**Kick-off: ball screw linear module with motor**

Builders of handling and assembly machines need a ready-made horizontal axis that moves a load between two stations. We will supply it complete with its servo motor, 1,000 a year.

**Performance**
- Stroke 500 mm, fixed by the station pitch.
- Load 40 kg, centred, with its centre of mass up to 50 mm above the load face.
- Speed at least 450 mm/s; steady thrust at least 300 N.
- Repeatability ±0.02 mm, approached from either side.
- About 2,000 round trips a day.

**Fits**
- Motor, the customers' standard: 200 W, 3,000 rpm, 0.64 N·m steady, 1.9 N·m peak. It is 60 mm square and 101 mm long, with a 14 x 30 mm shaft, 50 mm spigot and four M5 screws on a 70 mm circle.
- Frame: five pairs of M6 holes at 100 mm pitch, 50 mm across. Two 6 mm pins stand 400 mm apart on the centre line, level with the first and last pairs.
- Load plate: four M6 screws at 72 mm along by 124 mm across, and two 6 mm pins 124 mm apart on its cross centre line.

**Room, without cables**
- Length 800 mm, width 170 mm, load face at most 90 mm above the frame.
- The frame is solid under the module, but open from 50 mm past the last pair of holes at one end. There we may reach 90 mm down.
- Mass at most 12 kg.

**Safety and service**
- A 24 V signal at each end must let the drive stop the full load before it strikes anything. If the drive fails to brake, metal must not meet metal.
- Dry air, with dust and chips falling from above. The machine guards people from the moving load.
- Greasing with the load in place. Wearing drive parts change without unbolting the module.

The maker is a small machine shop that assembles by hand. Dedicated tools must suit 1,000 units a year, and the guides may not need scraping or shimming.

**Design reasoning**

Positions along the module are from the base's front end; heights are from its underside.

## What the motor can give

The thrust is 2π x 0.64 N·m x 0.85 / 0.010 m = 342 N with a 10 mm lead, assuming 85% efficiency. At peak torque it is 1,015 N. The speed is 3,000 rpm x 10 mm / 60 = 500 mm/s.

In normal running, the guides are loaded most by a stop at peak torque. The load's centre lies up to 128 mm high and the screw 31 mm, so 1,015 N x 97 mm gives 98 N·m of pitching moment.

## Lead, motor place and covering

| Choice | Option | Result at the brief's limits |
|---|---|---|
| Lead | 5 mm | 250 mm/s: too slow |
| | 20 mm | 171 N: too weak |
| | **10 mm** | 500 mm/s and 342 N |
| Motor | In line | Cap 30 + screw to journal end 659 + coupling stub 15 + shaft 30 + motor 101 = 835 mm: too long |
| | Beside the base | 135 + 60 = 195 mm wide: too wide |
| | **Under the rear end, by belt** | 723 mm long, inside the frame's opening |
| Covering | Bellows | To fold over the 549 mm between metal stops, each takes 61 mm at a tenth of its open length; two need 122 mm and only 77 mm is spare |
| | **Fixed cover, load on wings beside it** | No added length; the sides stay open |

## Folding the drive under the base

Two 20-tooth pulleys of 5 mm pitch run 1:1 with ten teeth in mesh. A 240 mm belt gives (240 - 100) / 2 = 70 mm centres, so the motor axis lies 39 mm below the underside and the motor's 60 mm body starts 9 mm below it. A 225 mm belt would raise the motor 7.5 mm; with 3 mm of upward adjustment it would hit the base.

Peak torque makes a difference of 1.9 / 0.0159 = 119 N between the strands. Setting each to 65 N leaves about 5 N in the slack one. A draw screw pulls the motor plate down to set this, and four screws clamp it.

The screw pulley has no flanges. The motor pulley has one fixed flange and a loose disc, so the belt slides off with both pulleys in place.

## Carrying the load around the cover

The load holes are 124 mm apart, which puts them outside a 110 mm cover. The slider's deck passes under the cover and its wings rise beside it to 78 mm, with 2 mm between wing and cover and 1.5 mm between wing and base.

Two miniature 15 mm rails stand 80 mm apart with two blocks each, 47 mm between block centres. The stopping moment puts 98 / 0.047 / 2 = 1,040 N on a block; the load's weight adds about 100 N. The guides are rated at 4.61 kN. With one block a rail, the whole moment would have to be held within a 26.7 mm steel body.

One rail lies against a milled shoulder in the base, and its blocks against a milled keel on the slider. The other side has 0.5 mm of freedom and is set parallel, without shims.

The 16 mm screw sits 31 mm high, where the flats of the nut's flange clear the floor by 1 mm. A matched angular contact pair holds the rear end. The front bearing slides in its bore as the screw warms: 630 mm x 12 x 10⁻⁶ x 20 K = 0.15 mm.

## Ending the travel safely

The stroke runs from 69.5 to 569.5 mm at the slider's centre. Limit sensors trip 4.5 mm beyond each end, and bumpers touch 10 mm later. Braking the 40 kg load alone takes 40 x 0.5² / (2 x 1,015) = 4.9 mm. With the slider and turning parts, and 45 kg, I estimate 7.5 mm.

Two polyurethane bumpers at each end can give 10 mm before metal meets. An unbraked hit should use 6.3 mm at about 3.5 kN, an estimate still to be tested. It acts 38 mm up, above the front block's upper screws at 23 mm, and tips that block about its foot at 3.5 mm: 3,500 x 34.5 / 19.5 / 2 = 3.1 kN on each of those two M4 screws. With the load's centre 90 mm above the bumpers, it also puts up to 3,500 x 90 / 47 / 2 = 3.4 kN on a guide block. A motor still driving adds up to 1,015 N x 10 mm = 10 J, not counted here. With it, the strength class of these M4 screws and the guides' M3 screws, and their threads' hold in aluminium, must be worked out before the test.

## Greasing past the load

At 2,000 trips a day the slider covers 2 km, so an interval of about 100 km comes round every 50 days. Three nipples in one wing's side feed the nut and each rail's blocks through drilled ducts. A rubber feeder between the two blocks of a rail serves both.

## Pieces at 1,000 a year

| Piece | Material | Process and what it asks |
|---|---|---|
| Base | Aluminium 6063-T6 | Extrude one section; mill underside and rail seats |
| Slider | Aluminium 6063-T6 | Saw from extrusion, mill, bore; straight ducts with plugged ends |
| Cover | Aluminium 6063-T6 | Extrude with open screw ports |
| Bearing blocks, belt case, motor plate | Aluminium 6061-T6 | Mill from bar; round inside corners |
| Lid | Aluminium 5052-H32 | Laser-cut flat sheet |
| Retainer, spacer | Steel C45 | Turn; grind faces parallel |
| Flag, pulley disc | Steel DC01 | Laser-cut, zinc plate |
| Sensor holders | Mild steel S235 | Laser-cut, tap, zinc plate |
| Feeders | NBR | Mould with a core pin and a slide |
| Front cap | ABS | Injection mould; 2 mm walls, 3° draft |

Screw and nut, guides, bearings, pulleys, belt, motor, bumpers, sensors and fasteners are bought. The screw's ends and the pulley bores are made to order. A steel base of the same 2,080 mm² section would weigh 10.4 kg alone, against 3.6 kg in aluminium.

## Letting the nut set the bearings

1. Screw down the reference rail, then the second parallel to it.
2. Fit plugs, nipples, feeders, O-ring and flag to the slider. Run the blocks onto the rails and up to the feeders, push the keel against the near two and bolt the slider down.
3. Pass the screw through with its nut and front bearing; bolt the nut.
4. Fit the rear block, bearing pair, retainer, spacer and lock nut. Run the slider up so that the nut centres the block, tighten, ream and dowel.
5. Centre the front block the same way.
6. Fit case, motor on its plate, pulleys, belt and disc; set the tension.
7. Fit sensors, cover, cap and lid.

## Verdict on each target

| Target | Verdict |
|---|---|
| Stroke 500 mm | Met: 500, with 509 between limit signals |
| 450 mm/s | Met by calculation: 500. The screw's critical speed, estimated at 6,000 rpm, is to be tested |
| 300 N | To be tested: 342 calculated, less the friction of guides and seals |
| 40 kg | Guides met in normal running: about 1.14 kN a block against 4.61 kN. The slider, and the guides' M3 screws in a bumper hit, to be tested |
| 2,000 round trips a day | Life of belt, screw and guides to be tested |
| ±0.02 mm | Open while the screw warms: 20 K moves the front station 543 x 12 x 10⁻⁶ x 20 = 0.13 mm, so a linear scale or a warm-up before teaching has to be settled. Once warm, to be tested with the belt's play, a tenth of which reaches the slider; the nut is preloaded, the bearing pair clamped |
| Motor, frame and load fits | Met: 50 mm spigot seat, M5 on a 70 mm circle; frame M6 at 100 x 50 mm, pins 400 mm apart; load M6 at 72 x 124 mm, pins 124 mm apart |
| Length 800 mm | Met: 723 |
| Width 170 mm | Met: 151.5 over the sensors |
| Load face 90 mm up | Met: 78 |
| 90 mm down, in the opening | Met: 81 with the motor plate at its lowest; starts 68 mm past the last screws |
| 12 kg | Estimated at 10; to be weighed |
| Stop after a limit signal | To be tested: 7.5 mm estimated, 10 available |
| No metal contact | To be tested, with the front block's screws: 6.3 mm estimated without the motor's push, 10 available |
| Falling dust and chips | Met over the screw and rails; missed beside them, where a 4 mm gap between cover and base wall is open from above. Dust from the side to be tested |
| Greasing under load | Met: nipples in the wing's side, 23 mm below the load face |
| Drive parts changed in place | Met for the belt: lid off, plate slack, disc off. Screw, nut and bearings to be tried |
| Tools to suit 1,000 a year | Not shown: three extrusion dies and two moulds; not costed, so their share in each module is to be worked out before they are ordered |
| Hand assembly, no scraping or shims | Hand assembly met; the base's dowel holes are reamed through the rear block at assembly. Doing without scraping or shims isn't shown until the milled seats and block faces have height and parallelism limits that suit the guides |

The price of the fixed cover is a 13 mm slot along each side. Wipers on the blocks should keep dust out of the guides, but the machine must guard the moving slider. The mounting screws are reached only with lid and cover off. The motor has no brake, so the module must not be used upright.

The module can't be released until a brush strip along each side bridges the 4 mm gap and gives way to the slider. Its fit, wear and sealing have to be tested, and so does its drag, which comes off the 42 N between the calculated thrust and the 300 N asked, as the friction of guides and seals already does. The model doesn't have these brush strips yet.

design.py (build123d, millimetres) builds the pieces and their assembly, and ends with product, the parts list, where each made piece names the folder of its shop programs. Its other words: bodies: what moves as one, the first standing still; joins: how the copies of a body hold; joints: a tree, each at 0 in the pose drawn; flexible: thin and springy; stops: copies that meet at the end of a range; couples: gears, screws, belts and cables; order: each copy with the way it comes from, and how far; show: about six seconds of the product at work; stands: false if it is held, hung or bolted down; mounted: what a wall, door or bench holds; along: threaded on before the wire is fixed; part_of: the larger machine; carries: the load of its use; yearly: how many are made in a year; spec: the ratings, loads, sizes and flows of such a product; harnesses: wires and cables with their ends, holds and runs, cut to length; tolerances: datums, sizes and fits that matter, by piece. Part 1 of 2:

FILE: design.py
import math
from collections import namedtuple
from functools import cache

from build123d import *


# x runs from the base's front end to the rear; heights count from the base's underside.
# Outlines are lists of corners (y, z) or (y, z, radius). A sink is a counterbore: (diameter, depth).
Holes = namedtuple("Holes", "at way d depth tapped sink run_out", defaults=[False, None, 3])  # run_out: pitches of core hole under a thread
UP, DOWN, BACK, FORTH, FAR, NEAR = (0, 0, 1), (0, 0, -1), (1, 0, 0), (-1, 0, 0), (0, 1, 0), (0, -1, 0)
SIDES = (-1, 1)
PITCH = {3: 0.5, 4: 0.7, 5: 0.8, 6: 1, 8: 1}
M4_SINK, WASHER_SINK = (7.4, 4.5), (13, 4)


def pair(x, y, z):
    return [(x, -y, z), (x, y, z)]


def mirrored(half):
    return half + [(-y, *rest) for y, *rest in reversed(half)]


# Base
BASE_L, WIDTH, BASE_H, FLOOR, WALL = 639, 135, 48.5, 10, 8.5
HALF, BEVEL_Z = WIDTH / 2, 44.5
BAND, RELIEF = (12.5, 23), 0.5  # the sunk band along each side
SLOT_Z, SLOT_MOUTH, SLOT_LIP = 29.5, 3.5, 1.5
SLOT_W, SLOT_DEEP = 5.8, 4.6  # room for ISO 4032 M3 nuts
SEAT_Y, SEAT_Z, SHOULDER_Z, RAIL_PLAY = 32, 11, 13.5, 0.5  # raised rail seats
RIB_Y, RIB_Z = 57, 26.5  # the walls' thicker foot takes the front block's screws

# Guides: miniature profile rail 15 with two standard blocks a rail
RAIL_L, RAIL_W, RAIL_H, RAIL_PITCH, RAIL_COUNT, RAIL_SINK = 636, 15, 10, 40, 16, (6, 4.5)
RAIL_X, RAIL_Y = BASE_L / 2, 40
BLOCK_L, BLOCK_W, BLOCK_H, BLOCK_GAP, BLOCK_STEEL, BLOCK_GRID, BLOCK_X = 42.1, 32, 16, 4, 26.7, (20, 25), 23.5
SHOULDER_Y, KEEL_Y = RAIL_Y + RAIL_W / 2, RAIL_Y - BLOCK_W / 2  # datum edges of the near rail and of its blocks

# Slider
SLIDER_L, SLIDER_X, WING_Z, WING_T, WING_EDGE, DECK_Z, UNDER_Z = 90, 575, 78, 10.5, 0.5, 58, 50
LEG_Y, LEG_Z, LEG_BACK, KEEL_Z, CORE_D = 56, SEAT_Z + BLOCK_H, 8, FLOOR + 1.5, 25
LOAD_GRID, SIDE_X, SIDE_Z = (72, 124), 25, 61.5

# Ball screw 16 x 10 with a DIN 69051 nut, on a 7001 pair and a 6000 bearing
AXIS_Z, SCREW_D, LEAD, SCREW_FROM, SCREW_TO = 31, 16, 10, -2, 628
NUT_D, NUT_L, FLANGE_D, FLANGE_T, FLANGE_FLATS, NUT_CIRCLE, NUT_SUNK = 28, 57, 48, 10, 40, 38, 30
NUT_ANGLES = (0, 45, 135, 180, 225, 315)
NUT_X = SLIDER_L / 2 - NUT_SUNK  # sunk so far that the slider passes over the fixed bearings' boss
FIXED_BORE, FIXED_D, FREE_BORE, FREE_D, BEARING_W = 12, 28, 10, 26, 8
JOURNAL_L, LOCK_THREAD, DRIVE_D, CLIP_GROOVE, END_SOCKET = 31, 11, 10, 9.6, 4
KEY_W, KEY_L, KEY_DEEP, KEYWAY, KEY_AT = 3, 16, 1.8, 1.4, 18  # DIN 6885 A
SPACER_BORE, SPACER_D, SPACER_L, LOCK_NUT_L = 12.1, 17, 5.5, 8
RETAINER_D, RETAINER_T, RETAINER_NOSE, NOSE_D, RETAINER_CIRCLE, ABUTMENT_D = 43, 3, 1.8, 27.8, 36, 23.5  # the nose still clamps a pair 0.5 under size

# Bearing blocks
REAR_T, REAR_FOOT = 12, 1
BOSS_L, BOSS_W, BOSS_H, RECESS_D, RECESS_DEEP = 14, 44, 34, 44, 6
FRONT_T, FRONT_H, TONGUE_X, TONGUE_Z, FRONT_SCREWS = 12, 48, 7, 62.5, [(60.5, 23), (35, 7)]
CORNERS = [(62.5, 40), (57, 8)]
DOWEL, DOWEL_D, DOWEL_L, DOWEL_GRIP = (45, 6), 4, 20, 0.02

# Travel, from the slider's place as drawn. Beyond each end of the stroke come the limit sensor, the way to brake, and the bumpers.
STROKE, BRAKING = 500, 10  # 45 kg stop from 500 mm/s in 7.5 mm
BUMPER_D, BUMPER_L, BUMPER_STUD, BUMPER_Z = 16, 18, 10, 38  # two take 9 J in 6.3 mm
GIVE = BUMPER_L - LEG_BACK
TRAVEL = (GIVE + SLIDER_L / 2 - SLIDER_X, BASE_L - GIVE - SLIDER_L / 2 - SLIDER_X)
STROKE_ENDS = [(BASE_L + s * STROKE) / 2 - SLIDER_X for s in SIDES]

# Belt case and drive
CASE_X, CASE_L, CASE_W, TOP_Z, CASE_FOOT = BASE_L + REAR_T, 38, 72, 74, -79
CASE_FLOOR, CASE_ROOF, CASE_SILL, CASE_WALL, CASE_THIN = 5, 3, 8, 9, 4
LID_T, LID_INSET, LID_Y, LID_ROWS = 2, 0.5, 30.5, (62, -8.5)
PLATE_T, PLATE_H, MOTOR_Z = 11.5, 77.5, -39
PLATE_BORE, LUG_L, LUG_W, LUG_H, LUG_Z, CLAMP_GRID, TAKE_UP = 38, 10, 16, 8, -24.5, (53, 24), 3
MOTOR_W, MOTOR_L, MOTOR_FLANGE, MOTOR_CIRCLE, PILOT_D, PILOT_L, SHAFT_D, SHAFT_L = 60, 101, 7.5, 70, 50, 3, 14, 30  # servo 60
MOTOR_X, RING_AT, GLAND_AT, GLAND_L, ENCODER_AT, ENCODER_BOX = CASE_X - PLATE_T, 60, 48.5, 14, 90, 7
TEETH, BELT_PITCH, BELT_W, BELT_BACK, BELT_LAND = 20, 5, 15, 1.17, 0.57  # HTD 5M
PULLEY_L, HUB_L, HUB_D = 28, 8, 25  # the screw's pulley has no flanges
PULLEY_D, PULLEY_RIM, PULLEY_FACE, DISC_T, DISC_BORE, HUB_AT, SHAFT_TAP = 36, 1.5, BELT_W + 2, 2, 5.3, 4, 10  # the motor's has one fixed and one loose
PITCH_R, CENTRES, PULLEY_X = TEETH * BELT_PITCH / math.tau, AXIS_Z - MOTOR_Z, SCREW_TO + JOURNAL_L

# Cover and front cap
COVER_FROM, COVER_Y, COVER_T, FLAT_Y, SKIRT_Z, COVER_SCREW, COUNTERSINK = -6, 55, 3, 33, 61.5, (2, 25), 6.8
HEAD_SUNK = (COUNTERSINK - 6.72) / 2  # the head of ISO 10642 M3
PORT_Y, PORT_Z, PORT_W = 13, 67, 7.4  # screw ports
CAP_L, CAP_CROWN, CAP_ROUND, CAP_CHIN, CAP_DRAFT, CAP_NOTCH, CAP_SEAM_Y, CAP_SEAM_Z = 30, 420, 10, 5, 3, (10, 6), 19, 37.5
CAP_WALL, CAP_BOSS, CAP_SINK = 2, 14, 6.4

# Sensors M8 x 1 look through slots in the far wall; their holders slide on the side slot
FRONT_LIMIT, SENSOR_Z, SENSOR_D, SENSOR_L = 65, 40, 8, 25
FLAG_T, FLAG_W, FLAG_L, FLAG_PITCH = 2, 12, 34, 20  # passes 1 mm from the sensors
FLAG_X = FRONT_LIMIT - (SLIDER_X + TRAVEL[0] + BRAKING) + FLAG_L / 2
REAR_LIMIT = SLIDER_X + TRAVEL[1] - BRAKING + FLAG_X + FLAG_L / 2
HOME, SENSOR_SHIFT = REAR_LIMIT - 30, 60  # the limits stand at the slots' outer ends and can only be set earlier
SENSOR_X = (FRONT_LIMIT, REAR_LIMIT, HOME)
HOLDER_W, HOLDER_H, HOLDER_T, HOLDER_TOP, HOLDER_PITCH = 28, 22, 4, 7, 20
CLIP_X, CLIP_DROP, CLIP_T, LEAD_D = (150, 310, 470, 630), 8, 1, 3.5

# Grease: three nipples on the far wing, one for the nut and one for the two blocks of each rail
GREASE_Z, DUCT_D, OIL_ANGLE, RING_SEAT, PLUG_Z = 55, 3.3, 22.5, (6, 1.15), 16.5  # ducts at the core size of their M4 plugs; the seat takes an O-ring 3 x 1.5
OIL_Y, OIL_Z = NUT_CIRCLE / 2 * math.cos(math.radians(OIL_ANGLE)), AXIS_Z + NUT_CIRCLE / 2 * math.sin(math.radians(OIL_ANGLE))
GREASE_LINES = [(-BLOCK_X, OIL_Y), (0, RAIL_Y), (BLOCK_X, -RAIL_Y)]  # x of the nipple, y at which its duct ends
OIL_D, OIL_DROP, FEEDER_FOOT, STEM_D, STEM_L = 2.2, 3, (5.8, 8, 5.1), 5.4, 4.5  # the blocks' end caps squeeze the foot to 4.9

MILL_R, LEAD_IN = 6.5, 0.5  # inside corners; chamfers at the mouths of fits

# Holes, each in its piece's own coordinates
RAIL_ROW = [(k - (RAIL_COUNT - 1) / 2) * RAIL_PITCH for k in range(RAIL_COUNT)]
RAIL_TAPS = Holes([p for x in RAIL_ROW for p in pair(RAIL_X + x, RAIL_Y, SEAT_Z)], DOWN, 3, SEAT_Z, True)
MOUNT_HOLES = Holes([p for x in range(70, 500, 100) for p in pair(x, 25, FLOOR)], DOWN, 6.6, FLOOR, sink=WASHER_SINK)  # for M6 on ISO 7089 washers
MOUNT_DOWELS = Holes([(x, 0, FLOOR) for x in (70, 470)], DOWN, 6, FLOOR)  # H7, on the centre line
CAP_TAPS = Holes([p for c in CORNERS for p in pair(0, *c)], BACK, 3, 8, True)
END_TAPS = Holes([p for c in CORNERS for p in pair(BASE_L, *c)], FORTH, 4, 10, True)
END_DOWELS = Holes(pair(BASE_L, *DOWEL), FORTH, DOWEL_D - DOWEL_GRIP, 10)
SENSOR_SLOTS = Holes([(x, HALF, SENSOR_Z) for x in (FRONT_LIMIT + SENSOR_SHIFT / 2, REAR_LIMIT - SENSOR_SHIFT / 2)], NEAR, SENSOR_D + 1, WALL)
HOLDER_TAP = Holes([(0, 0, HOLDER_T)], DOWN, SENSOR_D, HOLDER_T, True)
HOLDER_HOLES = Holes([(s * HOLDER_PITCH / 2, SENSOR_Z - SLOT_Z, HOLDER_T) for s in SIDES], DOWN, 3.4, HOLDER_T)
FRONT_TAPS = Holes([p for c in FRONT_SCREWS for p in pair(0, *c)], BACK, 4, 14.5, True)
FRONT_HOLES = Holes(FRONT_TAPS.at, FORTH, 4.5, FRONT_T)
FRONT_BUMPERS = Holes(pair(0, RAIL_Y, BUMPER_Z), FORTH, 5, FRONT_T, True)
FREE_SEAT = Holes([(0, 0, AXIS_Z)], FORTH, FREE_D, FRONT_T)  # housing seat 6000, H7
TONGUE_TAPS = Holes(pair(*COVER_SCREW, TOP_Z - COVER_T), DOWN, 3, TOP_Z - COVER_T - TONGUE_Z, True)
COVER_HOLES = Holes(pair(*COVER_SCREW, TOP_Z), DOWN, 3.4, COVER_T)
PORT_TAPS = Holes(pair(CASE_X, PORT_Y, PORT_Z), FORTH, 4, 13, True)
BLOCK_HOLES = Holes([p for a in SIDES for b in SIDES for c in SIDES for p in pair(a * BLOCK_X + b * BLOCK_GRID[0] / 2, RAIL_Y + c * BLOCK_GRID[1] / 2, DECK_Z)],
                    DOWN, 3.4, DECK_Z - LEG_Z, sink=(6, 4.4))
LOAD_TAPS = Holes([p for s in SIDES for p in pair(s * LOAD_GRID[0] / 2, LOAD_GRID[1] / 2, WING_Z)], DOWN, 6, 12, True)
LOAD_DOWELS = Holes(pair(0, LOAD_GRID[1] / 2, WING_Z), DOWN, 6, 10)  # H7
SIDE_TAPS = Holes([(e * SIDE_X, -HALF, SIDE_Z) for e in SIDES], FAR, 5, 7.5, True, run_out=1.5)
NUT_SEAT = Holes([(NUT_X, 0, AXIS_Z)], FORTH, NUT_D, NUT_L - FLANGE_T + 1)  # nut housing 16, H7
NUT_EXIT = Holes([(-SLIDER_L / 2, 0, AXIS_Z)], BACK, NUT_D + 1, SLIDER_L - NUT_SUNK - NUT_SEAT.depth)  # the free bearing passes on its screw
NUT_TAPS = Holes([(NUT_X, NUT_CIRCLE / 2 * math.cos(math.radians(a)), AXIS_Z + NUT_CIRCLE / 2 * math.sin(math.radians(a))) for a in NUT_ANGLES], FORTH, 5, 12, True)
NIPPLE_TAPS = Holes([(x, HALF, GREASE_Z) for x, _ in GREASE_LINES], NEAR, 6, 7.5, True, run_out=1.5)  # DIN 71412
CROSS_DUCTS = [Holes([(x, HALF, GREASE_Z)], NEAR, DUCT_D, HALF - y + DUCT_D) for x, y in GREASE_LINES]
NEAR_DUCT = Holes([(SLIDER_L / 2, -RAIL_Y, GREASE_Z)], FORTH, DUCT_D, SLIDER_L / 2 + 1)
RAIL_RISERS = Holes(pair(0, RAIL_Y, LEG_Z), UP, DUCT_D, GREASE_Z - LEG_Z + 0.5, sink=(5, 5))
NUT_RISER = Holes([(-BLOCK_X, OIL_Y, PLUG_Z)], UP, DUCT_D, GREASE_Z - PLUG_Z + 0.5)
NUT_DUCT = Holes([(NUT_X, OIL_Y, OIL_Z)], FORTH, DUCT_D, NUT_X + BLOCK_X + DUCT_D, sink=RING_SEAT)
FEEDER_INLET = Holes([(0, 0, STEM_L)], DOWN, 2, STEM_L + OIL_DROP)
PLUG_SPOT = Holes([(-BLOCK_X, OIL_Y, KEEL_Z)], UP, 6, PLUG_Z - KEEL_Z)
PLUG_TAPS = [Holes(duct.at, duct.way, 4, 6.5, True) for duct in (NEAR_DUCT, NUT_RISER)]
FLAG_TAPS = Holes([(FLAG_X + s * FLAG_PITCH / 2, LEG_Y, SENSOR_Z) for s in SIDES], NEAR, 3, 9, True)
FLAG_HOLES = Holes([(x - FLAG_X, 0, FLAG_T) for x, _, _ in FLAG_TAPS.at], DOWN, 3.4, FLAG_T)
REAR_HOLES = Holes([p for c in CORNERS for p in pair(REAR_T, *c)], FORTH, 4.5, REAR_T, sink=M4_SINK)
REAR_DOWELS = Holes(pair(REAR_T, *DOWEL), FORTH, DOWEL_D, REAR_T)
REAR_BUMPERS = Holes(FRONT_BUMPERS.at, BACK, FRONT_BUMPERS.d, REAR_T, True)
RECESS = Holes([(REAR_T, 0, AXIS_Z)], FORTH, RECESS_D, RECESS_DEEP)
FIXED_SEAT = Holes([(REAR_T - RECESS_DEEP, 0, AXIS_Z)], FORTH, FIXED_D, CASE_X - RECESS_DEEP - SCREW_TO)  # housing seat 7001, H7
ABUTMENT = Holes([(SCREW_TO - BASE_L, 0, AXIS_Z)], FORTH, ABUTMENT_D, SCREW_TO - BASE_L + BOSS_L)
RETAINER_SPOTS = [(a * RETAINER_CIRCLE / 8**0.5, b * RETAINER_CIRCLE / 8**0.5) for a in SIDES for b in SIDES]
RETAINER_TAPS = Holes([(REAR_T - RECESS_DEEP, y, AXIS_Z + z) for y, z in RETAINER_SPOTS], FORTH, 3, 8, True)
RETAINER_HOLES = Holes([(*p, RETAINER_NOSE + RETAINER_T) for p in RETAINER_SPOTS], DOWN, 3.4, RETAINER_T)
CASE_TAPS = Holes([p for s in SIDES for p in pair(REAR_T, 22, AXIS_Z + s * 20)], FORTH, 5, REAR_T, True)
CASE_HOLES = Holes([(CASE_FLOOR, y, z) for _, y, z in CASE_TAPS.at], FORTH, 5.5, CASE_FLOOR)
PORT_HOLES = Holes(pair(CASE_FLOOR, PORT_Y, PORT_Z), FORTH, 4.5, CASE_FLOOR)
CASE_BORE = Holes([(CASE_FLOOR, 0, AXIS_Z)], FORTH, RECESS_D, CASE_FLOOR)
LID_TAPS = Holes([p for z in LID_ROWS for p in pair(CASE_L, LID_Y, z)], FORTH, 4, 10, True)
LID_HOLES = Holes([(LID_T, y, z) for _, y, z in LID_TAPS.at], FORTH, 4.5, LID_T)
DRAW_HOLE = Holes([(LUG_L / 2, 0, CASE_FOOT)], UP, 4.5, CASE_SILL, sink=M4_SINK)
DRAW_TAP = Holes([(PLATE_T + LUG_L / 2, 0, LUG_Z - LUG_H / 2)], UP, 4, LUG_H, True)
PILOT_SEAT = Holes([(0, 0, 0)], BACK, PILOT_D, PILOT_L + 0.5)  # servo 60 input, H7
PLATE_HOLE = Holes([(0, 0, 0)], BACK, PLATE_BORE, PLATE_T)
MOTOR_TAPS = Holes([p for s in SIDES for p in pair(0, MOTOR_CIRCLE / 8**0.5, s * MOTOR_CIRCLE / 8**0.5)], BACK, 5, PLATE_T, True)
CLAMP_TAPS = Holes([p for s in SIDES for p in pair(0, CLAMP_GRID[0] / 2, s * CLAMP_GRID[1] / 2)], BACK, 5, PLATE_T, True)
CLAMP_SLOTS = Holes([(CASE_FLOOR, y, MOTOR_Z + z) for _, y, z in CLAMP_TAPS.at], FORTH, 5.5, CASE_FLOOR)


def rectangle(width, low, high, radius=0):
    return mirrored([(width / 2, low, radius), (width / 2, high, radius)])


def base_section(stock=0):
    slot = [(HALF, SLOT_MOUTH / 2 + 0.7), (HALF - 0.7, SLOT_MOUTH / 2), (HALF - SLOT_LIP, SLOT_MOUTH / 2), (HALF - SLOT_LIP, SLOT_W / 2), (HALF - SLOT_DEEP, SLOT_W / 2)]
    return mirrored([(HALF - 3.5 * (1 + stock / 6), -stock, stock), (HALF, 6), (HALF, BAND[0]), (HALF - RELIEF, BAND[0] + RELIEF), (HALF - RELIEF, BAND[1] - RELIEF), (HALF, BAND[1]),
                     *[(y, SLOT_Z - h) for y, h in slot], *[(y, SLOT_Z + h) for y, h in reversed(slot)],
                     (HALF, BEVEL_Z), (HALF - 2.8, BASE_H), (HALF - WALL, BASE_H, 0.5), (HALF - WALL, RIB_Z + 2, 1), (RIB_Y, RIB_Z, 1), (RIB_Y, SHOULDER_Z, 1),
                     (SHOULDER_Y - stock, SHOULDER_Z), (SHOULDER_Y - stock, SEAT_Z + stock), (SEAT_Y, SEAT_Z + stock), (SEAT_Y, FLOOR)])


def slider_section(stock=0):
    return mirrored([(15, KEEL_Z, 1), (KEEL_Y - RAIL_PLAY, 18.5), (KEEL_Y + stock, 18.5), (KEEL_Y + stock, LEG_Z - stock), (LEG_Y, LEG_Z - stock), (LEG_Y, UNDER_Z - 3), (LEG_Y + 3, UNDER_Z),
                     (HALF - 1.5, UNDER_Z), (HALF, UNDER_Z + 1.5), (HALF, WING_Z - WING_EDGE), (HALF - WING_EDGE - stock, WING_Z + stock), (HALF - WING_T, WING_Z + stock), (HALF - WING_T, DECK_Z, 0.8)])


FLANGE_ROOM = rectangle(FLANGE_D + 1, 0, AXIS_Z + FLANGE_FLATS / 2 + 0.5, 10)
LEG_STEPS = [[(s * KEEL_Y, FLOOR), (s * HALF, FLOOR), (s * HALF, UNDER_Z - 0.5), (s * KEEL_Y, UNDER_Z - 0.5, MILL_R)] for s in SIDES]
REAR_OUTLINE = mirrored([(37.5, REAR_FOOT + 3.5, MILL_R), (41, REAR_FOOT), (HALF - RELIEF, REAR_FOOT, 5), (HALF - RELIEF, BEVEL_Z), (COVER_Y + 0.3, SKIRT_Z - 0.5),
                         (52, SKIRT_Z - 0.5, MILL_R), (45, 68), (FLAT_Y, TOP_Z - COVER_T), (27, TOP_Z - COVER_T), (19, 62, MILL_R)])
BOSS_OUTLINE = rectangle(BOSS_W, AXIS_Z - BOSS_H / 2, AXIS_Z + BOSS_H / 2, 4)
FRONT_OUTLINE = mirrored([(44, 3.5, 1), (64, 21, 1), (64, 25, 1), (52, FRONT_H, 3), (29, FRONT_H, MILL_R), (29, TOP_Z - COVER_T), (19, TOP_Z - COVER_T), (19, 55, MILL_R)])
CASE_OUTLINE = rectangle(CASE_W, CASE_FOOT, TOP_Z)
CASE_ROOM = mirrored([(CASE_W / 2 - CASE_THIN, CASE_FOOT + CASE_SILL, MILL_R), (CASE_W / 2 - CASE_THIN, -18, MILL_R),
                      (CASE_W / 2 - CASE_WALL, -13, 2), (CASE_W / 2 - CASE_WALL, TOP_Z - CASE_ROOF, MILL_R)])
CASE_WINDOW = rectangle(PLATE_BORE, CASE_FOOT + CASE_SILL, MOTOR_Z + PLATE_BORE / 2 + TAKE_UP, MILL_R)
LID_OUTLINE = rectangle(CASE_W - 2 * LID_INSET, CASE_FOOT + LID_INSET, TOP_Z - LID_INSET, 1)
PLATE_OUTLINE = rectangle(CASE_W, -PLATE_H / 2, PLATE_H / 2)
FLAG_OUTLINE = rectangle(FLAG_L, -FLAG_W / 2, FLAG_W / 2, 1)
HOLDER_OUTLINE = rectangle(HOLDER_W, -HOLDER_TOP, HOLDER_H - HOLDER_TOP, 2)
LUG_OUTLINE = rectangle(LUG_W, LUG_Z - LUG_H / 2, LUG_Z + LUG_H / 2, 1)

ABOVE, BELOW = (Align.CENTER, Align.CENTER, Align.MIN), (Align.CENTER, Align.CENTER, Align.MAX)


def outline(corners):
    with BuildSketch() as sketch:
        with BuildLine():
            Polyline([c[:2] for c in corners], close=True)
        make_face()
        for y, z, *radius in corners:
            if any(radius):
                fillet(sketch.vertices().sort_by_distance((y, z, 0))[0], radius[0])
    return sketch.sketch


def prism(corners, start, end, mode=Mode.ADD, taper=0):
    """An outline extruded along x, into the part that is being built."""
    extrude(Plane.YZ.offset(start) * outline(corners), abs(end - start), dir=(math.copysign(1, end - start), 0, 0), taper=taper, mode=mode)


def seats(holes, out=0):
    """The mouths of the holes, z pointing out of the metal."""
    return [Plane(p, z_dir=-Vector(holes.way)).offset(out).location for p in holes.at]


def drill(*patterns, lead_in=0):
    for holes in patterns:
        with Locations(*seats(holes)):
            Cylinder(holes.d / 2, holes.depth, align=BELOW, mode=Mode.SUBTRACT)
            if holes.tapped:
                Cylinder((holes.d - PITCH[holes.d]) / 2, holes.depth + holes.run_out * PITCH[holes.d], align=BELOW, mode=Mode.SUBTRACT)
            if holes.sink:
                Cylinder(holes.sink[0] / 2, holes.sink[1], align=BELOW, mode=Mode.SUBTRACT)
            if lead_in:
                Cone(holes.d / 2 - lead_in, holes.d / 2 + lead_in, 2 * lead_in, align=BELOW, mode=Mode.SUBTRACT)


def mill_slots(holes, length, along):
    with BuildSketch(*[Plane(p, along, holes.way) for p in holes.at]) as slots:
        SlotCenterToCenter(length, holes.d)
    extrude(slots.sketch, holes.depth, dir=holes.way, mode=Mode.SUBTRACT)


def make_base():
    with BuildPart() as base:
        prism(base_section(), 0, BASE_L)
        with Locations((BASE_L / 2, SHOULDER_Y, SEAT_Z)):  # the far rail is set to the near one, clear of its shoulder
            Box(BASE_L, 2 * RAIL_PLAY, SHOULDER_Z - SEAT_Z, align=ABOVE, mode=Mode.SUBTRACT)
        mill_slots(SENSOR_SLOTS, SENSOR_SHIFT, BACK)
        drill(RAIL_TAPS, MOUNT_HOLES, MOUNT_DOWELS, FRONT_TAPS, CAP_TAPS, END_TAPS, END_DOWELS)
    return base.part


def make_slider():
    with BuildPart() as slider:
        prism(slider_section(), -SLIDER_L / 2, SLIDER_L / 2)
        with Locations((0, KEEL_Y, LEG_Z)):  # the near blocks lie against the keel, the far ones clear of it
            Box(SLIDER_L, 2 * RAIL_PLAY, LEG_Z, align=BELOW, mode=Mode.SUBTRACT)
        prism(FLANGE_ROOM, NUT_X, SLIDER_L / 2, Mode.SUBTRACT)
        for step in LEG_STEPS:  # the legs that stand on the guide blocks are set back under the wings, where the bumpers meet them
            for e in SIDES:
                prism(step, e * SLIDER_L / 2, e * (SLIDER_L / 2 - LEG_BACK), Mode.SUBTRACT)
        drill(NUT_SEAT, LOAD_DOWELS, lead_in=LEAD_IN)
        drill(NUT_EXIT, NUT_TAPS, BLOCK_HOLES, LOAD_TAPS, FLAG_TAPS, SIDE_TAPS)
        drill(*CROSS_DUCTS, NEAR_DUCT, NUT_DUCT, RAIL_RISERS, NUT_RISER, PLUG_SPOT, NIPPLE_TAPS, *PLUG_TAPS)
    return slider.part


def cover_section():
    under = TOP_Z - COVER_T
    with BuildSketch() as section:
        add(outline(mirrored([(PORT_Y - PORT_W / 2, under, 1), (PORT_Y - PORT_W / 2, PORT_Z - PORT_W / 2, 2.5), (PORT_Y + PORT_W / 2, PORT_Z - PORT_W / 2, 2.5),
                              (PORT_Y + PORT_W / 2, under, 1), (FLAT_Y + 4, under), (COVER_Y - 2, 67.6, 2.5), (COVER_Y - 2, SKIRT_Z, 0.5), (COVER_Y, SKIRT_Z, 0.5),
                              (COVER_Y, 69.2, 4.5), (FLAT_Y + 2.5, TOP_Z - 0.7), (FLAT_Y + 0.5, TOP_Z - 0.7), (FLAT_Y, TOP_Z)])))
        with Locations((-PORT_Y, PORT_Z), (PORT_Y, PORT_Z)):
            Circle((PORT_TAPS.d - PITCH[PORT_TAPS.d]) / 2, mode=Mode.SUBTRACT)
            Rectangle(1.8, PORT_W, align=(Align.CENTER, Align.MAX), mode=Mode.SUBTRACT)
    return section.sketch


def make_cover():
    with BuildPart() as cover:
        extrude(Plane.YZ.offset(COVER_FROM) * cover_section(), CASE_X - COVER_FROM, dir=BACK)
        with Locations(*seats(COVER_HOLES)):
            CounterSinkHole(COVER_HOLES.d / 2, COUNTERSINK / 2, counter_sink_angle=90)
        drill(PORT_TAPS)
    return cover.part


def make_rear_block():
    with BuildPart() as block:
        prism(REAR_OUTLINE, 0, REAR_T)
        prism(BOSS_OUTLINE, -BOSS_L, 0)
        drill(RECESS, ABUTMENT, REAR_HOLES, REAR_DOWELS, REAR_BUMPERS, RETAINER_TAPS, CASE_TAPS)
        drill(FIXED_SEAT, lead_in=LEAD_IN)
    return block.part


def make_front_block():
    with BuildPart() as block:
        prism(FRONT_OUTLINE, -FRONT_T, TONGUE_X)
        prism(rectangle(WIDTH, 0, TONGUE_Z), 0, TONGUE_X, Mode.SUBTRACT)  # two tongues stay, to carry the cover
        drill(FREE_SEAT, lead_in=LEAD_IN)
        drill(FRONT_HOLES, FRONT_BUMPERS, TONGUE_TAPS)
    return block.part


def make_belt_case():
    with BuildPart() as case:
        prism(CASE_OUTLINE, 0, CASE_L)
        prism(CASE_ROOM, CASE_FLOOR, CASE_L, Mode.SUBTRACT)
        prism(CASE_WINDOW, 0, CASE_FLOOR, Mode.SUBTRACT)
        mill_slots(CLAMP_SLOTS, 2 * TAKE_UP, UP)
        drill(CASE_BORE, CASE_HOLES, PORT_HOLES, LID_TAPS, DRAW_HOLE)
    return case.part


def make_lid():
    with BuildPart() as lid:
        prism(LID_OUTLINE, 0, LID_T)
        drill(LID_HOLES)
    return lid.part


def make_motor_plate():
    with BuildPart() as plate:
        prism(PLATE_OUTLINE, 0, PLATE_T)
        prism(LUG_OUTLINE, PLATE_T, PLATE_T + LUG_L)  # the draw screw pulls here to tighten the belt
        drill(PILOT_SEAT, lead_in=LEAD_IN)
        drill(PLATE_HOLE, MOTOR_TAPS, CLAMP_TAPS, DRAW_TAP)
    return plate.part


def make_retainer():
    with BuildPart() as retainer:
        Cylinder(NOSE_D / 2, RETAINER_NOSE, align=ABOVE)
        with Locations((0, 0, RETAINER_NOSE)):
            Cylinder(RETAINER_D / 2, RETAINER_T, align=ABOVE)
        Hole(ABUTMENT_D / 2)
        drill(RETAINER_HOLES)
    return retainer.part


def make_ring(bore, outside, length):
    with BuildPart() as ring:
        Cylinder(outside / 2, length, align=ABOVE)
        Hole(bore / 2)
    return ring.part


def make_spacer():
    return make_ring(SPACER_BORE, SPACER_D, SPACER_L)


def make_flag():
    with BuildPart() as flag:
        extrude(outline(FLAG_OUTLINE), FLAG_T, dir=UP)
        with Locations(*seats(FLAG_HOLES)):
            CounterSinkHole(FLAG_HOLES.d / 2, COUNTERSINK / 2, counter_sink_angle=90)
    return flag.part


def make_sensor_holder():
    with BuildPart() as holder:
        extrude(outline(HOLDER_OUTLINE), HOLDER_T, dir=UP)
        drill(HOLDER_TAP, HOLDER_HOLES)
    return holder.part


def make_pulley_disc():  # with this flange off, the belt slides from both pulleys
    return make_ring(DISC_BORE, PULLEY_D, DISC_T)


def make_feeder():  # a rubber tee from the slider's duct to the oil holes of two blocks
    with BuildPart() as feeder:
        Box(*FEEDER_FOOT, align=BELOW)
        Cylinder(STEM_D / 2, STEM_L, align=ABOVE)
        chamfer(feeder.edges().sort_by(Axis.Z)[-1], LEAD_IN)
        drill(FEEDER_INLET)
        with Locations(Plane.YZ * Pos(0, -OIL_DROP)):
            Hole(OIL_D / 2)
    return feeder.part


@cache
def cap_form(inset):
    """The cap's crowned and rounded shape, so far under its skin."""
    with BuildPart() as form:
        with BuildSketch(Plane.YZ):
            add(outline(mirrored([(HALF, 0.2), (HALF, BEVEL_Z, 12), (53.5, 70), (FLAT_Y + 1, TOP_Z + 0.3)])))
            offset(amount=-inset, kind=Kind.INTERSECTION)
        extrude(amount=-CAP_L - 1, taper=CAP_DRAFT)
        with Locations((CAP_CROWN - CAP_L, 0, CAP_SEAM_Z)):
            Sphere(CAP_CROWN - inset, mode=Mode.INTERSECT)
        fillet(form.faces().sort_by(Axis.X)[0].edges().sort_by(Axis.Z)[1:], CAP_ROUND - inset)
        fillet(form.faces().sort_by(Axis.Z)[0].edges().sort_by(Axis.X)[:-1], CAP_CHIN - inset)
    return form.part


@cache
def cap_outside():
    with BuildPart() as relief:  # the sunk band, the seam above it, and two grooves each below and on top
        prism(rectangle(2 * WIDTH, BAND[0] + RELIEF, BAND[1] - RELIEF), 1, -CAP_L - 1, taper=-1)
        prism(rectangle(WIDTH - 22, CAP_SEAM_Z - 0.4, CAP_SEAM_Z + 0.4), -20, -CAP_L - 1)
        for s in SIDES:
            prism([(s * CAP_SEAM_Y + y, z) for y, z, _ in rectangle(1, -1, BAND[0] + 2)], -20, -CAP_L - 1)
            prism([(s * (FLAT_Y + 1) + y, z) for y, z, _ in rectangle(1.2, 63, WING_Z)], 1, -CAP_L - 1, taper=-1)
        add(cap_form(RELIEF), mode=Mode.SUBTRACT)
    with BuildPart() as outside:
        add(cap_form(0))
        add(relief.part, mode=Mode.SUBTRACT)
        with Locations(*seats(CAP_TAPS, CAP_BOSS)):
            Cone(CAP_SINK / 2, CAP_SINK / 2 + 0.3, CAP_L - CAP_BOSS, align=ABOVE, mode=Mode.SUBTRACT)
    return outside.part


@cache
def cap_hollow():
    with BuildPart() as hollow:
        add(cap_form(CAP_WALL))
        for s in SIDES:  # screw bosses, joined to the walls
            (y1, z1), (y2, z2) = CORNERS
            prism([(s * WIDTH, z1 - 4), (s * WIDTH, z1 + 4), (s * (y1 - 4), z1 + 4, 3.9), (s * (y1 - 4), z1 - 4, 3.9)], 0, -CAP_L, Mode.SUBTRACT, -2)
            prism([(s * y2 + y, z, r) for y, z, r in mirrored([(1, 0, 0), (1, z2 - 3.8, 0), (3.8, z2 - 1.6, 2), (3.8, z2 + 3.8, 3.7)])], 0, -CAP_L, Mode.SUBTRACT, -2)
            notch = [(s * HALF + y, z) for y, z, _ in rectangle(12, SLOT_Z - CAP_NOTCH[1] / 2, SLOT_Z + CAP_NOTCH[1] / 2)]
            prism(notch, 0, -CAP_NOTCH[0], taper=1)  # nuts go into the side slot here
        prism(rectangle(WIDTH, SKIRT_Z - 0.5, WING_Z), 0, COVER_FROM - 0.6, taper=1)
        with Locations(*seats(CAP_TAPS)):
            Cone(1.9, 1.7, CAP_BOSS, align=ABOVE)
    return hollow.part


def make_front_cap():
    with BuildPart() as cap:
        add(cap_outside())
        add(cap_hollow(), mode=Mode.SUBTRACT)
    return cap.part


# Bought parts


def rail_section(play=0):
    w, waist = RAIL_W / 2 + play, 6.3 + play
    return mirrored([(w, -play), (w, 4.5), (waist, 5.8), (waist, 6.8), (w, 8), (w, RAIL_H - 0.5 + play), (w - 0.5, RAIL_H + play)])


def make_rail():
    with BuildPart() as rail:
        prism(rail_section(), -RAIL_L / 2, RAIL_L / 2)
        drill(Holes([(x, 0, RAIL_H) for x in RAIL_ROW], DOWN, 3.5, RAIL_H, sink=RAIL_SINK))
    return rail.part


def make_guide_block():
    with BuildPart() as block:
        prism(rectangle(BLOCK_W, BLOCK_GAP, BLOCK_H), -BLOCK_STEEL / 2, BLOCK_STEEL / 2)
        prism(rectangle(BLOCK_W - 1, BLOCK_GAP, BLOCK_H - 0.6), -BLOCK_L / 2, BLOCK_L / 2)  # end caps with the ball returns and wipers
        prism(rail_section(0.15), -BLOCK_L / 2, BLOCK_L / 2, Mode.SUBTRACT)
        with Locations((0, 0, BLOCK_H)), GridLocations(*BLOCK_GRID, 2, 2):
            Hole(1.5, 4)
        drill(Holes([(BLOCK_L / 2, 0, BLOCK_H - OIL_DROP)], FORTH, OIL_D, 6))  # the end cap's oil hole; that of the other cap is plugged
    return block.part


def make_ball_screw():
    """Along z from the fixed bearings' shoulder, the drive end up."""
    length = SCREW_TO - SCREW_FROM
    steps = [(FREE_BORE, -length - BEARING_W - 3), (CLIP_GROOVE, -length - BEARING_W - 1.1), (FREE_BORE, -length - BEARING_W), (SCREW_D, -length),
             (FIXED_BORE, 0), (FIXED_BORE - 1.4, JOURNAL_L - LOCK_THREAD - 1.5), (FIXED_BORE, JOURNAL_L - LOCK_THREAD), (DRIVE_D, JOURNAL_L), (0, JOURNAL_L + PULLEY_L)]
    with BuildPart() as screw:
        for (d, start), (_, end) in zip(steps, steps[1:]):
            with Locations((0, 0, start)):
                Cylinder(d / 2, end - start, align=ABOVE)
        with BuildSketch(Plane.YZ.offset(DRIVE_D / 2 - KEY_DEEP)), Locations((0, JOURNAL_L + KEY_AT)):
            SlotOverall(KEY_L, KEY_W, rotation=90)
        extrude(amount=KEY_W, mode=Mode.SUBTRACT)
        rims = screw.edges().filter_by(GeomType.CIRCLE).sort_by(Axis.Z)
        chamfer([rims[0], rims[-1], *[e for e in rims if e.radius == FIXED_BORE / 2][1:]], LEAD_IN)
        with BuildSketch(Plane.XY.offset(JOURNAL_L + PULLEY_L)):  # a key holds the screw here while the lock nut is done up
            RegularPolygon(END_SOCKET / 2, 6, major_radius=False, rotation=30)
        extrude(amount=-END_SOCKET, mode=Mode.SUBTRACT)
    return screw.part


def make_ball_nut():
    """The flange's seat lies on z = 0, the body under it."""
    with BuildPart() as nut:
        Cylinder(FLANGE_D / 2, FLANGE_T, align=ABOVE)
        Box(FLANGE_D, FLANGE_FLATS, FLANGE_T, align=ABOVE, mode=Mode.INTERSECT)
        with Locations([(y, z - AXIS_Z) for _, y, z in NUT_TAPS.at]):
            Hole(2.75)
        Cylinder(NUT_D / 2, NUT_L - FLANGE_T, align=BELOW)
        chamfer(nut.edges().sort_by(Axis.Z)[0], 0.8)
        Hole(SCREW_D / 2)
        drill(Holes([(OIL_Y, OIL_Z - AXIS_Z, 0)], UP, OIL_D, FLANGE_T / 2))  # the mouth of its oil hole
    return nut.part


def make_nipple():
    with BuildPart() as nipple:
        with BuildSketch(Plane.XZ):
            Polygon((0, -5.5), (3, -5.5), (3, 3), (2.45, 4.4), (2.45, 5.8), (3.25, 6.8), (3.25, 7.9), (1.6, 10.5), (0, 10.5), align=None)
        revolve()
        with BuildSketch():
            RegularPolygon(3.5, 6, major_radius=False)
        extrude(amount=3)
    return nipple.part


def make_lock_nut():
    with BuildPart() as nut:
        Cylinder(11, LOCK_NUT_L, align=ABOVE)
        chamfer(nut.edges().sort_by(Axis.Z)[0], 2.5)
        Hole(FIXED_BORE / 2)
        with PolarLocations(11, 3, 60):
            Box(4, 3, LOCK_NUT_L, align=ABOVE, mode=Mode.SUBTRACT)
        with PolarLocations(11, 3), Locations(Pos(0, 0, 4.8) * Rot(0, 90, 0)):
            Cylinder(2, 2, mode=Mode.SUBTRACT)  # its locking screws, a little sunk
    return nut.part


def make_circlip():
    with BuildPart() as ring:
        with BuildSketch():
            with Locations((0, 0.36)):
                Circle(6.24)
            with Locations((0, -5.3)):
                RectangleRounded(8.4, 4.8, 1.5)
            Circle(CLIP_GROOVE / 2, mode=Mode.SUBTRACT)
            Rectangle(2.4, 10, align=(Align.CENTER, Align.MAX), mode=Mode.SUBTRACT)
            with Locations((-2.7, -6), (2.7, -6)):
                Circle(0.75, mode=Mode.SUBTRACT)
        extrude(amount=1)
    return ring.part


def make_key():
    with BuildPart() as key:
        with BuildSketch():
            SlotOverall(KEY_L, KEY_W)
        extrude(amount=KEY_W)
    return key.part


def make_motor():
    """The flange's face lies on z = 0; the leads leave towards -x."""
    with BuildPart() as motor:
        with BuildSketch():
            RectangleRounded(MOTOR_W, MOTOR_W, 3)
            with PolarLocations(MOTOR_CIRCLE / 2, 4, 45):
                Circle(2.75, mode=Mode.SUBTRACT)
        extrude(amount=-MOTOR_FLANGE)
        for start, length, proud in ((MOTOR_FLANGE, MOTOR_L - MOTOR_FLANGE, 0), (RING_AT, 3, 0.8)):
            with BuildSketch(Plane.XY.offset(-start)) as body:
                Rectangle(MOTOR_W + 2 * proud, MOTOR_W + 2 * proud)
                with GridLocations(MOTOR_W, MOTOR_W, 2, 2):
                    RectangleRounded(21 - proud, 21 - proud, 4, mode=Mode.SUBTRACT)
                fillet([v for v in body.vertices() if max(abs(v.X), abs(v.Y)) > MOTOR_W / 2 - 1], 1.2)
            extrude(amount=-length)
        chamfer(motor.faces().sort_by(Axis.Z)[0].edges(), 0.8)
        Cylinder(PILOT_D / 2, PILOT_L, align=ABOVE)
        with BuildSketch(Plane.XZ), Locations((-MOTOR_W / 2, -ENCODER_AT)):
            add(outline([(0, -7), (0, 12), (-2, 12, 1), (-2.5, 8.5, 1), (-ENCODER_BOX, 8, 2), (-ENCODER_BOX, -6.5, 0.5)]))
        extrude(amount=12.5, both=True)
        with Locations(Plane((-MOTOR_W / 2, 0, -GLAND_AT), z_dir=FORTH)):
            Cylinder(4.5, GLAND_L, align=ABOVE)
            with Locations((0, 0, GLAND_L)):
                Cylinder(5, 3, align=BELOW)
        chamfer(motor.faces().sort_by(Axis.X)[0].edges(), 0.8)
        Hole(SHAFT_D / 2 + 0.1, RING_AT + 2)
    return motor.part


def make_motor_shaft():
    with BuildPart() as shaft:
        with Locations((0, 0, SHAFT_L)):
            Cylinder(SHAFT_D / 2, SHAFT_L + RING_AT, align=BELOW)
        chamfer(shaft.edges().sort_by(Axis.Z)[-1], 0.5)
        with Locations((SHAFT_D / 2 - 0.5, 0, 18)):
            Box(5, 5, 20)  # its key
        drill(Holes([(0, 0, SHAFT_L)], DOWN, 5, SHAFT_TAP, True))
    return shaft.part


def pulley_teeth():
    with BuildSketch() as teeth:
        Circle(PITCH_R - BELT_LAND)
        with PolarLocations(PITCH_R - BELT_LAND, TEETH):
            SlotOverall(4.4, 3.2, mode=Mode.SUBTRACT)
    return teeth.sketch


def keyed_bore(d, depth, key, keyway):
    Cylinder(d / 2, depth, align=ABOVE, mode=Mode.SUBTRACT)
    Box(d / 2 + keyway, key, depth, align=(Align.MIN, Align.CENTER, Align.MIN), mode=Mode.SUBTRACT)


def make_motor_pulley():
    """Along z from the motor's flange; the floor of its bore seats on the shaft's end."""
    flange = PULLEY_X - MOTOR_X
    with BuildPart() as pulley:
        with Locations((0, 0, flange)):
            Cylinder(HUB_D / 2, flange - HUB_AT, align=BELOW)
            Cylinder(PULLEY_D / 2, PULLEY_RIM, align=ABOVE)
        extrude(Plane.XY.offset(flange + PULLEY_RIM) * pulley_teeth(), PULLEY_FACE)
        keyed_bore(SHAFT_D, SHAFT_L, 5, 2.3)
        with Locations((0, 0, SHAFT_L)):
            Cylinder(10, 2, align=BELOW, mode=Mode.SUBTRACT)  # the keyway's run-out
        Hole(DISC_BORE / 2)
    return pulley.part


def make_screw_pulley():
    with BuildPart() as pulley:
        Cylinder(HUB_D / 2, HUB_L, align=ABOVE)
        extrude(Plane.XY.offset(HUB_L) * pulley_teeth(), PULLEY_L - HUB_L)
        keyed_bore(DRIVE_D, PULLEY_L, KEY_W, KEYWAY)
        with Locations(*set_screw_seats(0, 0)):
            Cylinder(2, HUB_D, align=ABOVE, mode=Mode.SUBTRACT)
    return pulley.part


def set_screw_seats(on_key, on_shaft):
    return [Plane((on_key, 0, HUB_L / 2), z_dir=(1, 0, 0)).location, Plane((0, on_shaft, HUB_L / 2), z_dir=(0, 1, 0)).location]


def make_belt():
    """Round two pulleys that lie on the y axis, either side of the origin."""
    half = [Pos(PITCH_R, k * BELT_PITCH - CENTRES / 2) for k in range(CENTRES // BELT_PITCH)]
    half += [Pos(0, CENTRES / 2) * Rot(0, 0, k * 360 / TEETH) * Pos(PITCH_R, 0) for k in range(TEETH // 2)]
    with BuildPart() as belt:
        with BuildSketch():
            SlotCenterToCenter(CENTRES, 2 * (PITCH_R + BELT_BACK), rotation=90)
            SlotCenterToCenter(CENTRES, 2 * (PITCH_R - BELT_LAND), rotation=90, mode=Mode.SUBTRACT)
            with Locations([Rot(0, 0, turn) * place * Pos(-1, 0) for turn in (0, 180) for place in half]):
                Circle(1.5)
        extrude(amount=BELT_W / 2, both=True)
    return belt.part


def make_bumper():
    with BuildPart() as bumper:
        Cylinder(BUMPER_D / 2, BUMPER_L, align=ABOVE)
        fillet(bumper.edges().sort_by(Axis.Z)[-1], 1.5)
        Cylinder(FRONT_BUMPERS.d / 2, BUMPER_STUD, align=BELOW)
    return bumper.part


def make_sensor():
    with BuildPart() as sensor:
        Cylinder(SENSOR_D / 2, SENSOR_L, align=ABOVE)
        chamfer(sensor.edges().filter_by(GeomType.CIRCLE), 0.5)
    return sensor.part


def make_clip():
    """A P-clip on z = 0, its screw at the origin, the cable along x."""
    loop = LEAD_D / 2 + CLIP_T
    with BuildPart() as clip:
        with BuildSketch(Plane.YZ), Locations((CLIP_DROP, 0)):
            Rectangle(CLIP_DROP + 4, 2 * CLIP_T, align=(Align.MAX, Align.MIN))
            with Locations((0, loop)):
                Circle(loop)
                Circle(LEAD_D / 2, mode=Mode.SUBTRACT)
        extrude(amount=4, both=True)
        Hole(1.7)
    return clip.part


def make_dowel():
    return Cylinder(DOWEL_D / 2, DOWEL_L, align=ABOVE)


def make_o_ring():
    return Torus(2.25, 0.75)


def make_nut(d, flats, height):
    with BuildPart() as nut:
        with BuildSketch():
            RegularPolygon(flats / 2, 6, major_radius=False)
            Circle(d / 2, mode=Mode.SUBTRACT)
        extrude(amount=height)
    return nut.part


@cache
def make_screw(d, length, head="cap"):
    """ISO 4762 cap, ISO 7380 button, ISO 10642 countersunk or ISO 4026 set screw."""
    r, cap = d / 2, (1.5 * d + 1) / 2
    profile, key = {"cap": ([(r, 0), (cap, 0), (cap, d, 0.1 * d)], max(d - 1, 2.5)),
                    "button": ([(r, 0), (0.95 * d, 0), (0.95 * d, 0.55 * d, 0.5 * d)], (d + 1) / 2),
                    "countersunk": ([(r, -0.62 * d), (1.12 * d, 0)], (d + 1) / 2),
                    "set": ([(r, 0)], r)}[head]
    top = profile[-1][1]
    with BuildPart() as screw:
        revolve(Plane.XZ * outline([(0, -length), (0.38 * d, -length), (r, 0.12 * d - length), *profile, (0, top)]))
        with BuildSketch(Plane.XY.offset(top)):
            RegularPolygon(key / 2, 6, major_radius=False)
        extrude(amount=-0.42 * d, mode=Mode.SUBTRACT)
    return screw.part


def point(x, y=0, z=0):
    """In the product, where the belt case's foot is the lowest face."""
    return [x, y, z - CASE_FOOT]


def at(x, y=0, z=0):
    return Pos(*point(x, y, z))


def axial(x, z=AXIS_Z):
    return at(x, 0, z) * Plane.YZ.location


def fitted(part, place, holes, out=0):
    """One copy in each hole, on the floor of its counterbore if it has one."""
    return [place * seat * part for seat in seats(holes, out - (holes.sink[1] if holes.sink else 0))]

if __name__ == "__main__":
    base, slider, rear, case, plate = at(0), at(SLIDER_X), at(BASE_L), at(CASE_X), at(MOTOR_X, 0, MOTOR_Z)
    clamped, free = axial(SCREW_TO + 2 * BEARING_W), axial(SCREW_FROM - BEARING_W)
    screw_hub, disc = axial(PULLEY_X + PULLEY_L) * Rot(180, 0, 0), axial(PULLEY_X + PULLEY_RIM + PULLEY_FACE, MOTOR_Z)
    rail, block, bumper, sensor, set_screw = make_rail(), make_guide_block(), make_bumper(), make_sensor(), make_screw(4, 5, "set")
    sensors = [at(x, HALF, SENSOR_Z) * Rot(-90, 0, 0) for x in SENSOR_X]
    clips = [at(x, HALF, SLOT_Z) * Rot(-90, 0, 0) for x in CLIP_X]
    assembly = Compound(children=[
        base * make_base(),  # Base-1
        *[at(RAIL_X, s * RAIL_Y, SEAT_Z) * rail for s in SIDES],  # Rail
        *fitted(make_screw(3, 12), base, RAIL_TAPS, RAIL_H - RAIL_SINK[1]),  # Rail screw
        *[at(SLIDER_X + e * BLOCK_X, s * RAIL_Y, SEAT_Z) * Rot(0, 0, 90 + 90 * e) * block for e in SIDES for s in SIDES],  # Guide block
        slider * make_slider(),  # Slider-1
        *fitted(make_screw(3, 30), slider, BLOCK_HOLES),  # Block screw
        *fitted(make_nipple(), slider, NIPPLE_TAPS),  # Grease nipple
        *[plug for taps in PLUG_TAPS for plug in fitted(set_screw, slider, taps)],  # Duct plug
        *[slider * Pos(p) * make_feeder() for p in RAIL_RISERS.at],  # Feeder
        axial(SLIDER_X + NUT_X - RING_SEAT[1] / 2, OIL_Z) * Pos(OIL_Y, 0) * make_o_ring(),  # O-ring-1
        at(SLIDER_X + FLAG_X, LEG_Y, SENSOR_Z) * Rot(-90, 0, 0) * make_flag(),  # Flag-1
        *fitted(make_screw(3, 10, "countersunk"), slider, FLAG_TAPS, FLAG_T - HEAD_SUNK),  # Flag screw
        axial(SCREW_TO) * make_ball_screw(),  # Ball screw-1
        axial(SLIDER_X + NUT_X) * make_ball_nut(),  # Ball nut-1
        *fitted(make_screw(5, 20), slider, NUT_TAPS, FLANGE_T),  # Flange screw
        *fitted(make_dowel(), base, END_DOWELS, REAR_T - DOWEL_L),  # Dowel
        rear * make_rear_block(),  # Rear block-1
        *fitted(make_screw(4, 16), rear, REAR_HOLES),  # Rear block screw
        *[axial(SCREW_TO + k * BEARING_W) * make_ring(FIXED_BORE, 17.1, BEARING_W) for k in range(2)],  # Fixed bearing inner
        *[axial(SCREW_TO + k * BEARING_W) * make_ring(17.7, FIXED_D, BEARING_W) for k in range(2)],  # Fixed bearing outer
        clamped * make_retainer(),  # Retainer-1
        *fitted(make_screw(3, 10), clamped, RETAINER_HOLES),  # Retainer screw
        clamped * make_spacer(),  # Spacer-1
        clamped * Pos(0, 0, SPACER_L) * make_lock_nut(),  # Lock nut-1
        free * make_ring(FREE_BORE, 15.1, BEARING_W),  # Free bearing inner-1
        free * make_ring(15.7, FREE_D, BEARING_W),  # Free bearing outer-1
        free * Pos(0, 0, -1.05) * make_circlip(),  # Circlip-1
        base * make_front_block(),  # Front block-1
        *fitted(make_screw(4, 25), base, FRONT_TAPS, FRONT_T),  # Front block screw
        *fitted(bumper, base, FRONT_BUMPERS),  # Front bumper
        *fitted(bumper, rear, REAR_BUMPERS),  # Rear bumper
        case * make_belt_case(),  # Belt case-1
        *fitted(make_screw(5, 16), case, CASE_HOLES),  # Case screw
        plate * make_motor_plate(),  # Motor plate-1
        axial(MOTOR_X, MOTOR_Z) * make_motor(),  # Motor-1
        axial(MOTOR_X, MOTOR_Z) * make_motor_shaft(),  # Motor shaft-1
        *fitted(make_screw(5, 16), plate, MOTOR_TAPS, MOTOR_FLANGE),  # Motor screw
        *fitted(make_ring(5.3, 10, 1), case, CLAMP_SLOTS),  # Washer
        *fitted(make_screw(5, 16), case, CLAMP_SLOTS, 1),  # Plate screw
        *fitted(make_screw(4, 16), case, DRAW_HOLE),  # Draw screw
        axial(MOTOR_X, MOTOR_Z) * make_motor_pulley(),  # Motor pulley-1
        disc * make_pulley_disc(),  # Pulley disc-1
        disc * Pos(0, 0, DISC_T) * make_screw(5, 16),  # Pulley screw-1
        at(PULLEY_X + KEY_AT, DRIVE_D / 2 - KEY_DEEP, AXIS_Z) * Rot(-90, 0, 0) * make_key(),  # Key-1
        screw_hub * make_screw_pulley(),  # Screw pulley-1
        *[screw_hub * seat * Pos(0, 0, 5) * set_screw for seat in set_screw_seats(DRIVE_D / 2 + KEY_W - KEY_DEEP, DRIVE_D / 2)],  # Set screw
        axial(PULLEY_X + PULLEY_RIM + PULLEY_FACE / 2, AXIS_Z - CENTRES / 2) * make_belt(),  # Belt-1
        case * Pos(CASE_L, 0, 0) * make_lid(),  # Lid-1
        *fitted(make_screw(4, 10, "button"), case, LID_TAPS, LID_T),  # Lid screw
        base * make_cover(),  # Cover-1
        *fitted(make_screw(3, 10, "countersunk"), base, COVER_HOLES, -HEAD_SUNK),  # Cover front screw
        *fitted(make_screw(4, 16), case, PORT_HOLES),  # Cover rear screw
        base * make_front_cap(),  # Front cap-1
        *fitted(make_screw(3, 20), base, CAP_TAPS, CAP_BOSS),  # Cap screw
        *[place * Pos(0, 0, -WALL) * sensor for place in sensors[:2]],  # Limit sensor
        sensors[2] * Pos(0, 0, -WALL) * sensor,  # Home sensor-1
        *[place * make_sensor_holder() for place in sensors],  # Sensor holder
        *[place * Pos(0, 0, HOLDER_T) * make_nut(SENSOR_D, 13, 4) for place in sensors],  # Sensor nut
        *[screw for place in sensors for screw in fitted(make_screw(3, 8, "button"), place, HOLDER_HOLES)],  # Holder screw
        *[place * make_clip() for place in clips],  # Cable clip
        *[place * Pos(0, 0, 2 * CLIP_T) * make_screw(3, 6, "button") for place in clips],  # Clip screw
        *[place * Pos(0, 0, -SLOT_LIP - 2.4) * make_nut(3, 5.5, 2.4) for place in clips + [s * Pos(x, y) for s in sensors for x, y, _ in HOLDER_HOLES.at]],  # Slot nut
    ])


def copies(name, count):
    return [f"{name}-{k + 1}" for k in range(count)]


def put(what, way, travel=40):
    return {"put": [what] if isinstance(what, str) else what, "from": way, "travel": travel}


def thread(d, pitch, start, end, male=False):
    return {"male": male, "d": d, "pitch": pitch, "from": start, "to": end}


def made(folder, material, finish="#8c8c84 anodised aluminium"):
    return {"folder": folder, "material": material, "finish": finish}


def unit(name, material, finish, grams, *threads):
    return {"bought": name, "material": material, "finish": finish, "grams": grams, "threads": list(threads)}


def lead(name, copy, start, out, end, inward, run, kind, d, cores, holds={}):
    # A unit's own cable, which goes on to the machine's cabinet
    return {"name": name, "ends": {"unit": {"on": copy, "by": "lead", "at": start, "out": out}, "cabinet": {"by": "open", "at": end, "out": inward}},
            "holds": holds, "runs": [["unit", *run, "cabinet"]],
            "cables": [{"kind": kind, "d": d, "from": "unit", "to": "cabinet", "cores": [[net, str(k), str(k), colour, amps] for k, (net, colour, amps) in enumerate(cores, 1)]}]}


def motor_lead(name, behind, start, length, kind, cores):
    x, y = MOTOR_X - behind, -MOTOR_W / 2 - start
    return lead(name, "Motor-1", point(x, y, MOTOR_Z), NEAR, point(x, y - length, MOTOR_Z), FAR, [length], kind, 7, cores)


def sensor_lead(k, name, end_y, drop, run, holds={}):
    return lead(name, SENSORS[k], point(SENSOR_X[k], OUTLET_Y, SENSOR_Z - SENSOR_D / 2), DOWN, point(CASE_X, end_y, SLOT_Z - drop), FORTH, run,
                "3x0.14 cable", LEAD_D, [("+24V", "brown", 0.03), ("0V", "blue", 0.02), (name.upper().replace(" ", ""), "black", 0.01)], holds)


SENSORS = [*copies("Limit sensor", 2), "Home sensor-1"]
OUTLET_Y, LEAD_Y = HALF - WALL + SENSOR_L - 4, HALF + CLIP_T + LEAD_D / 2
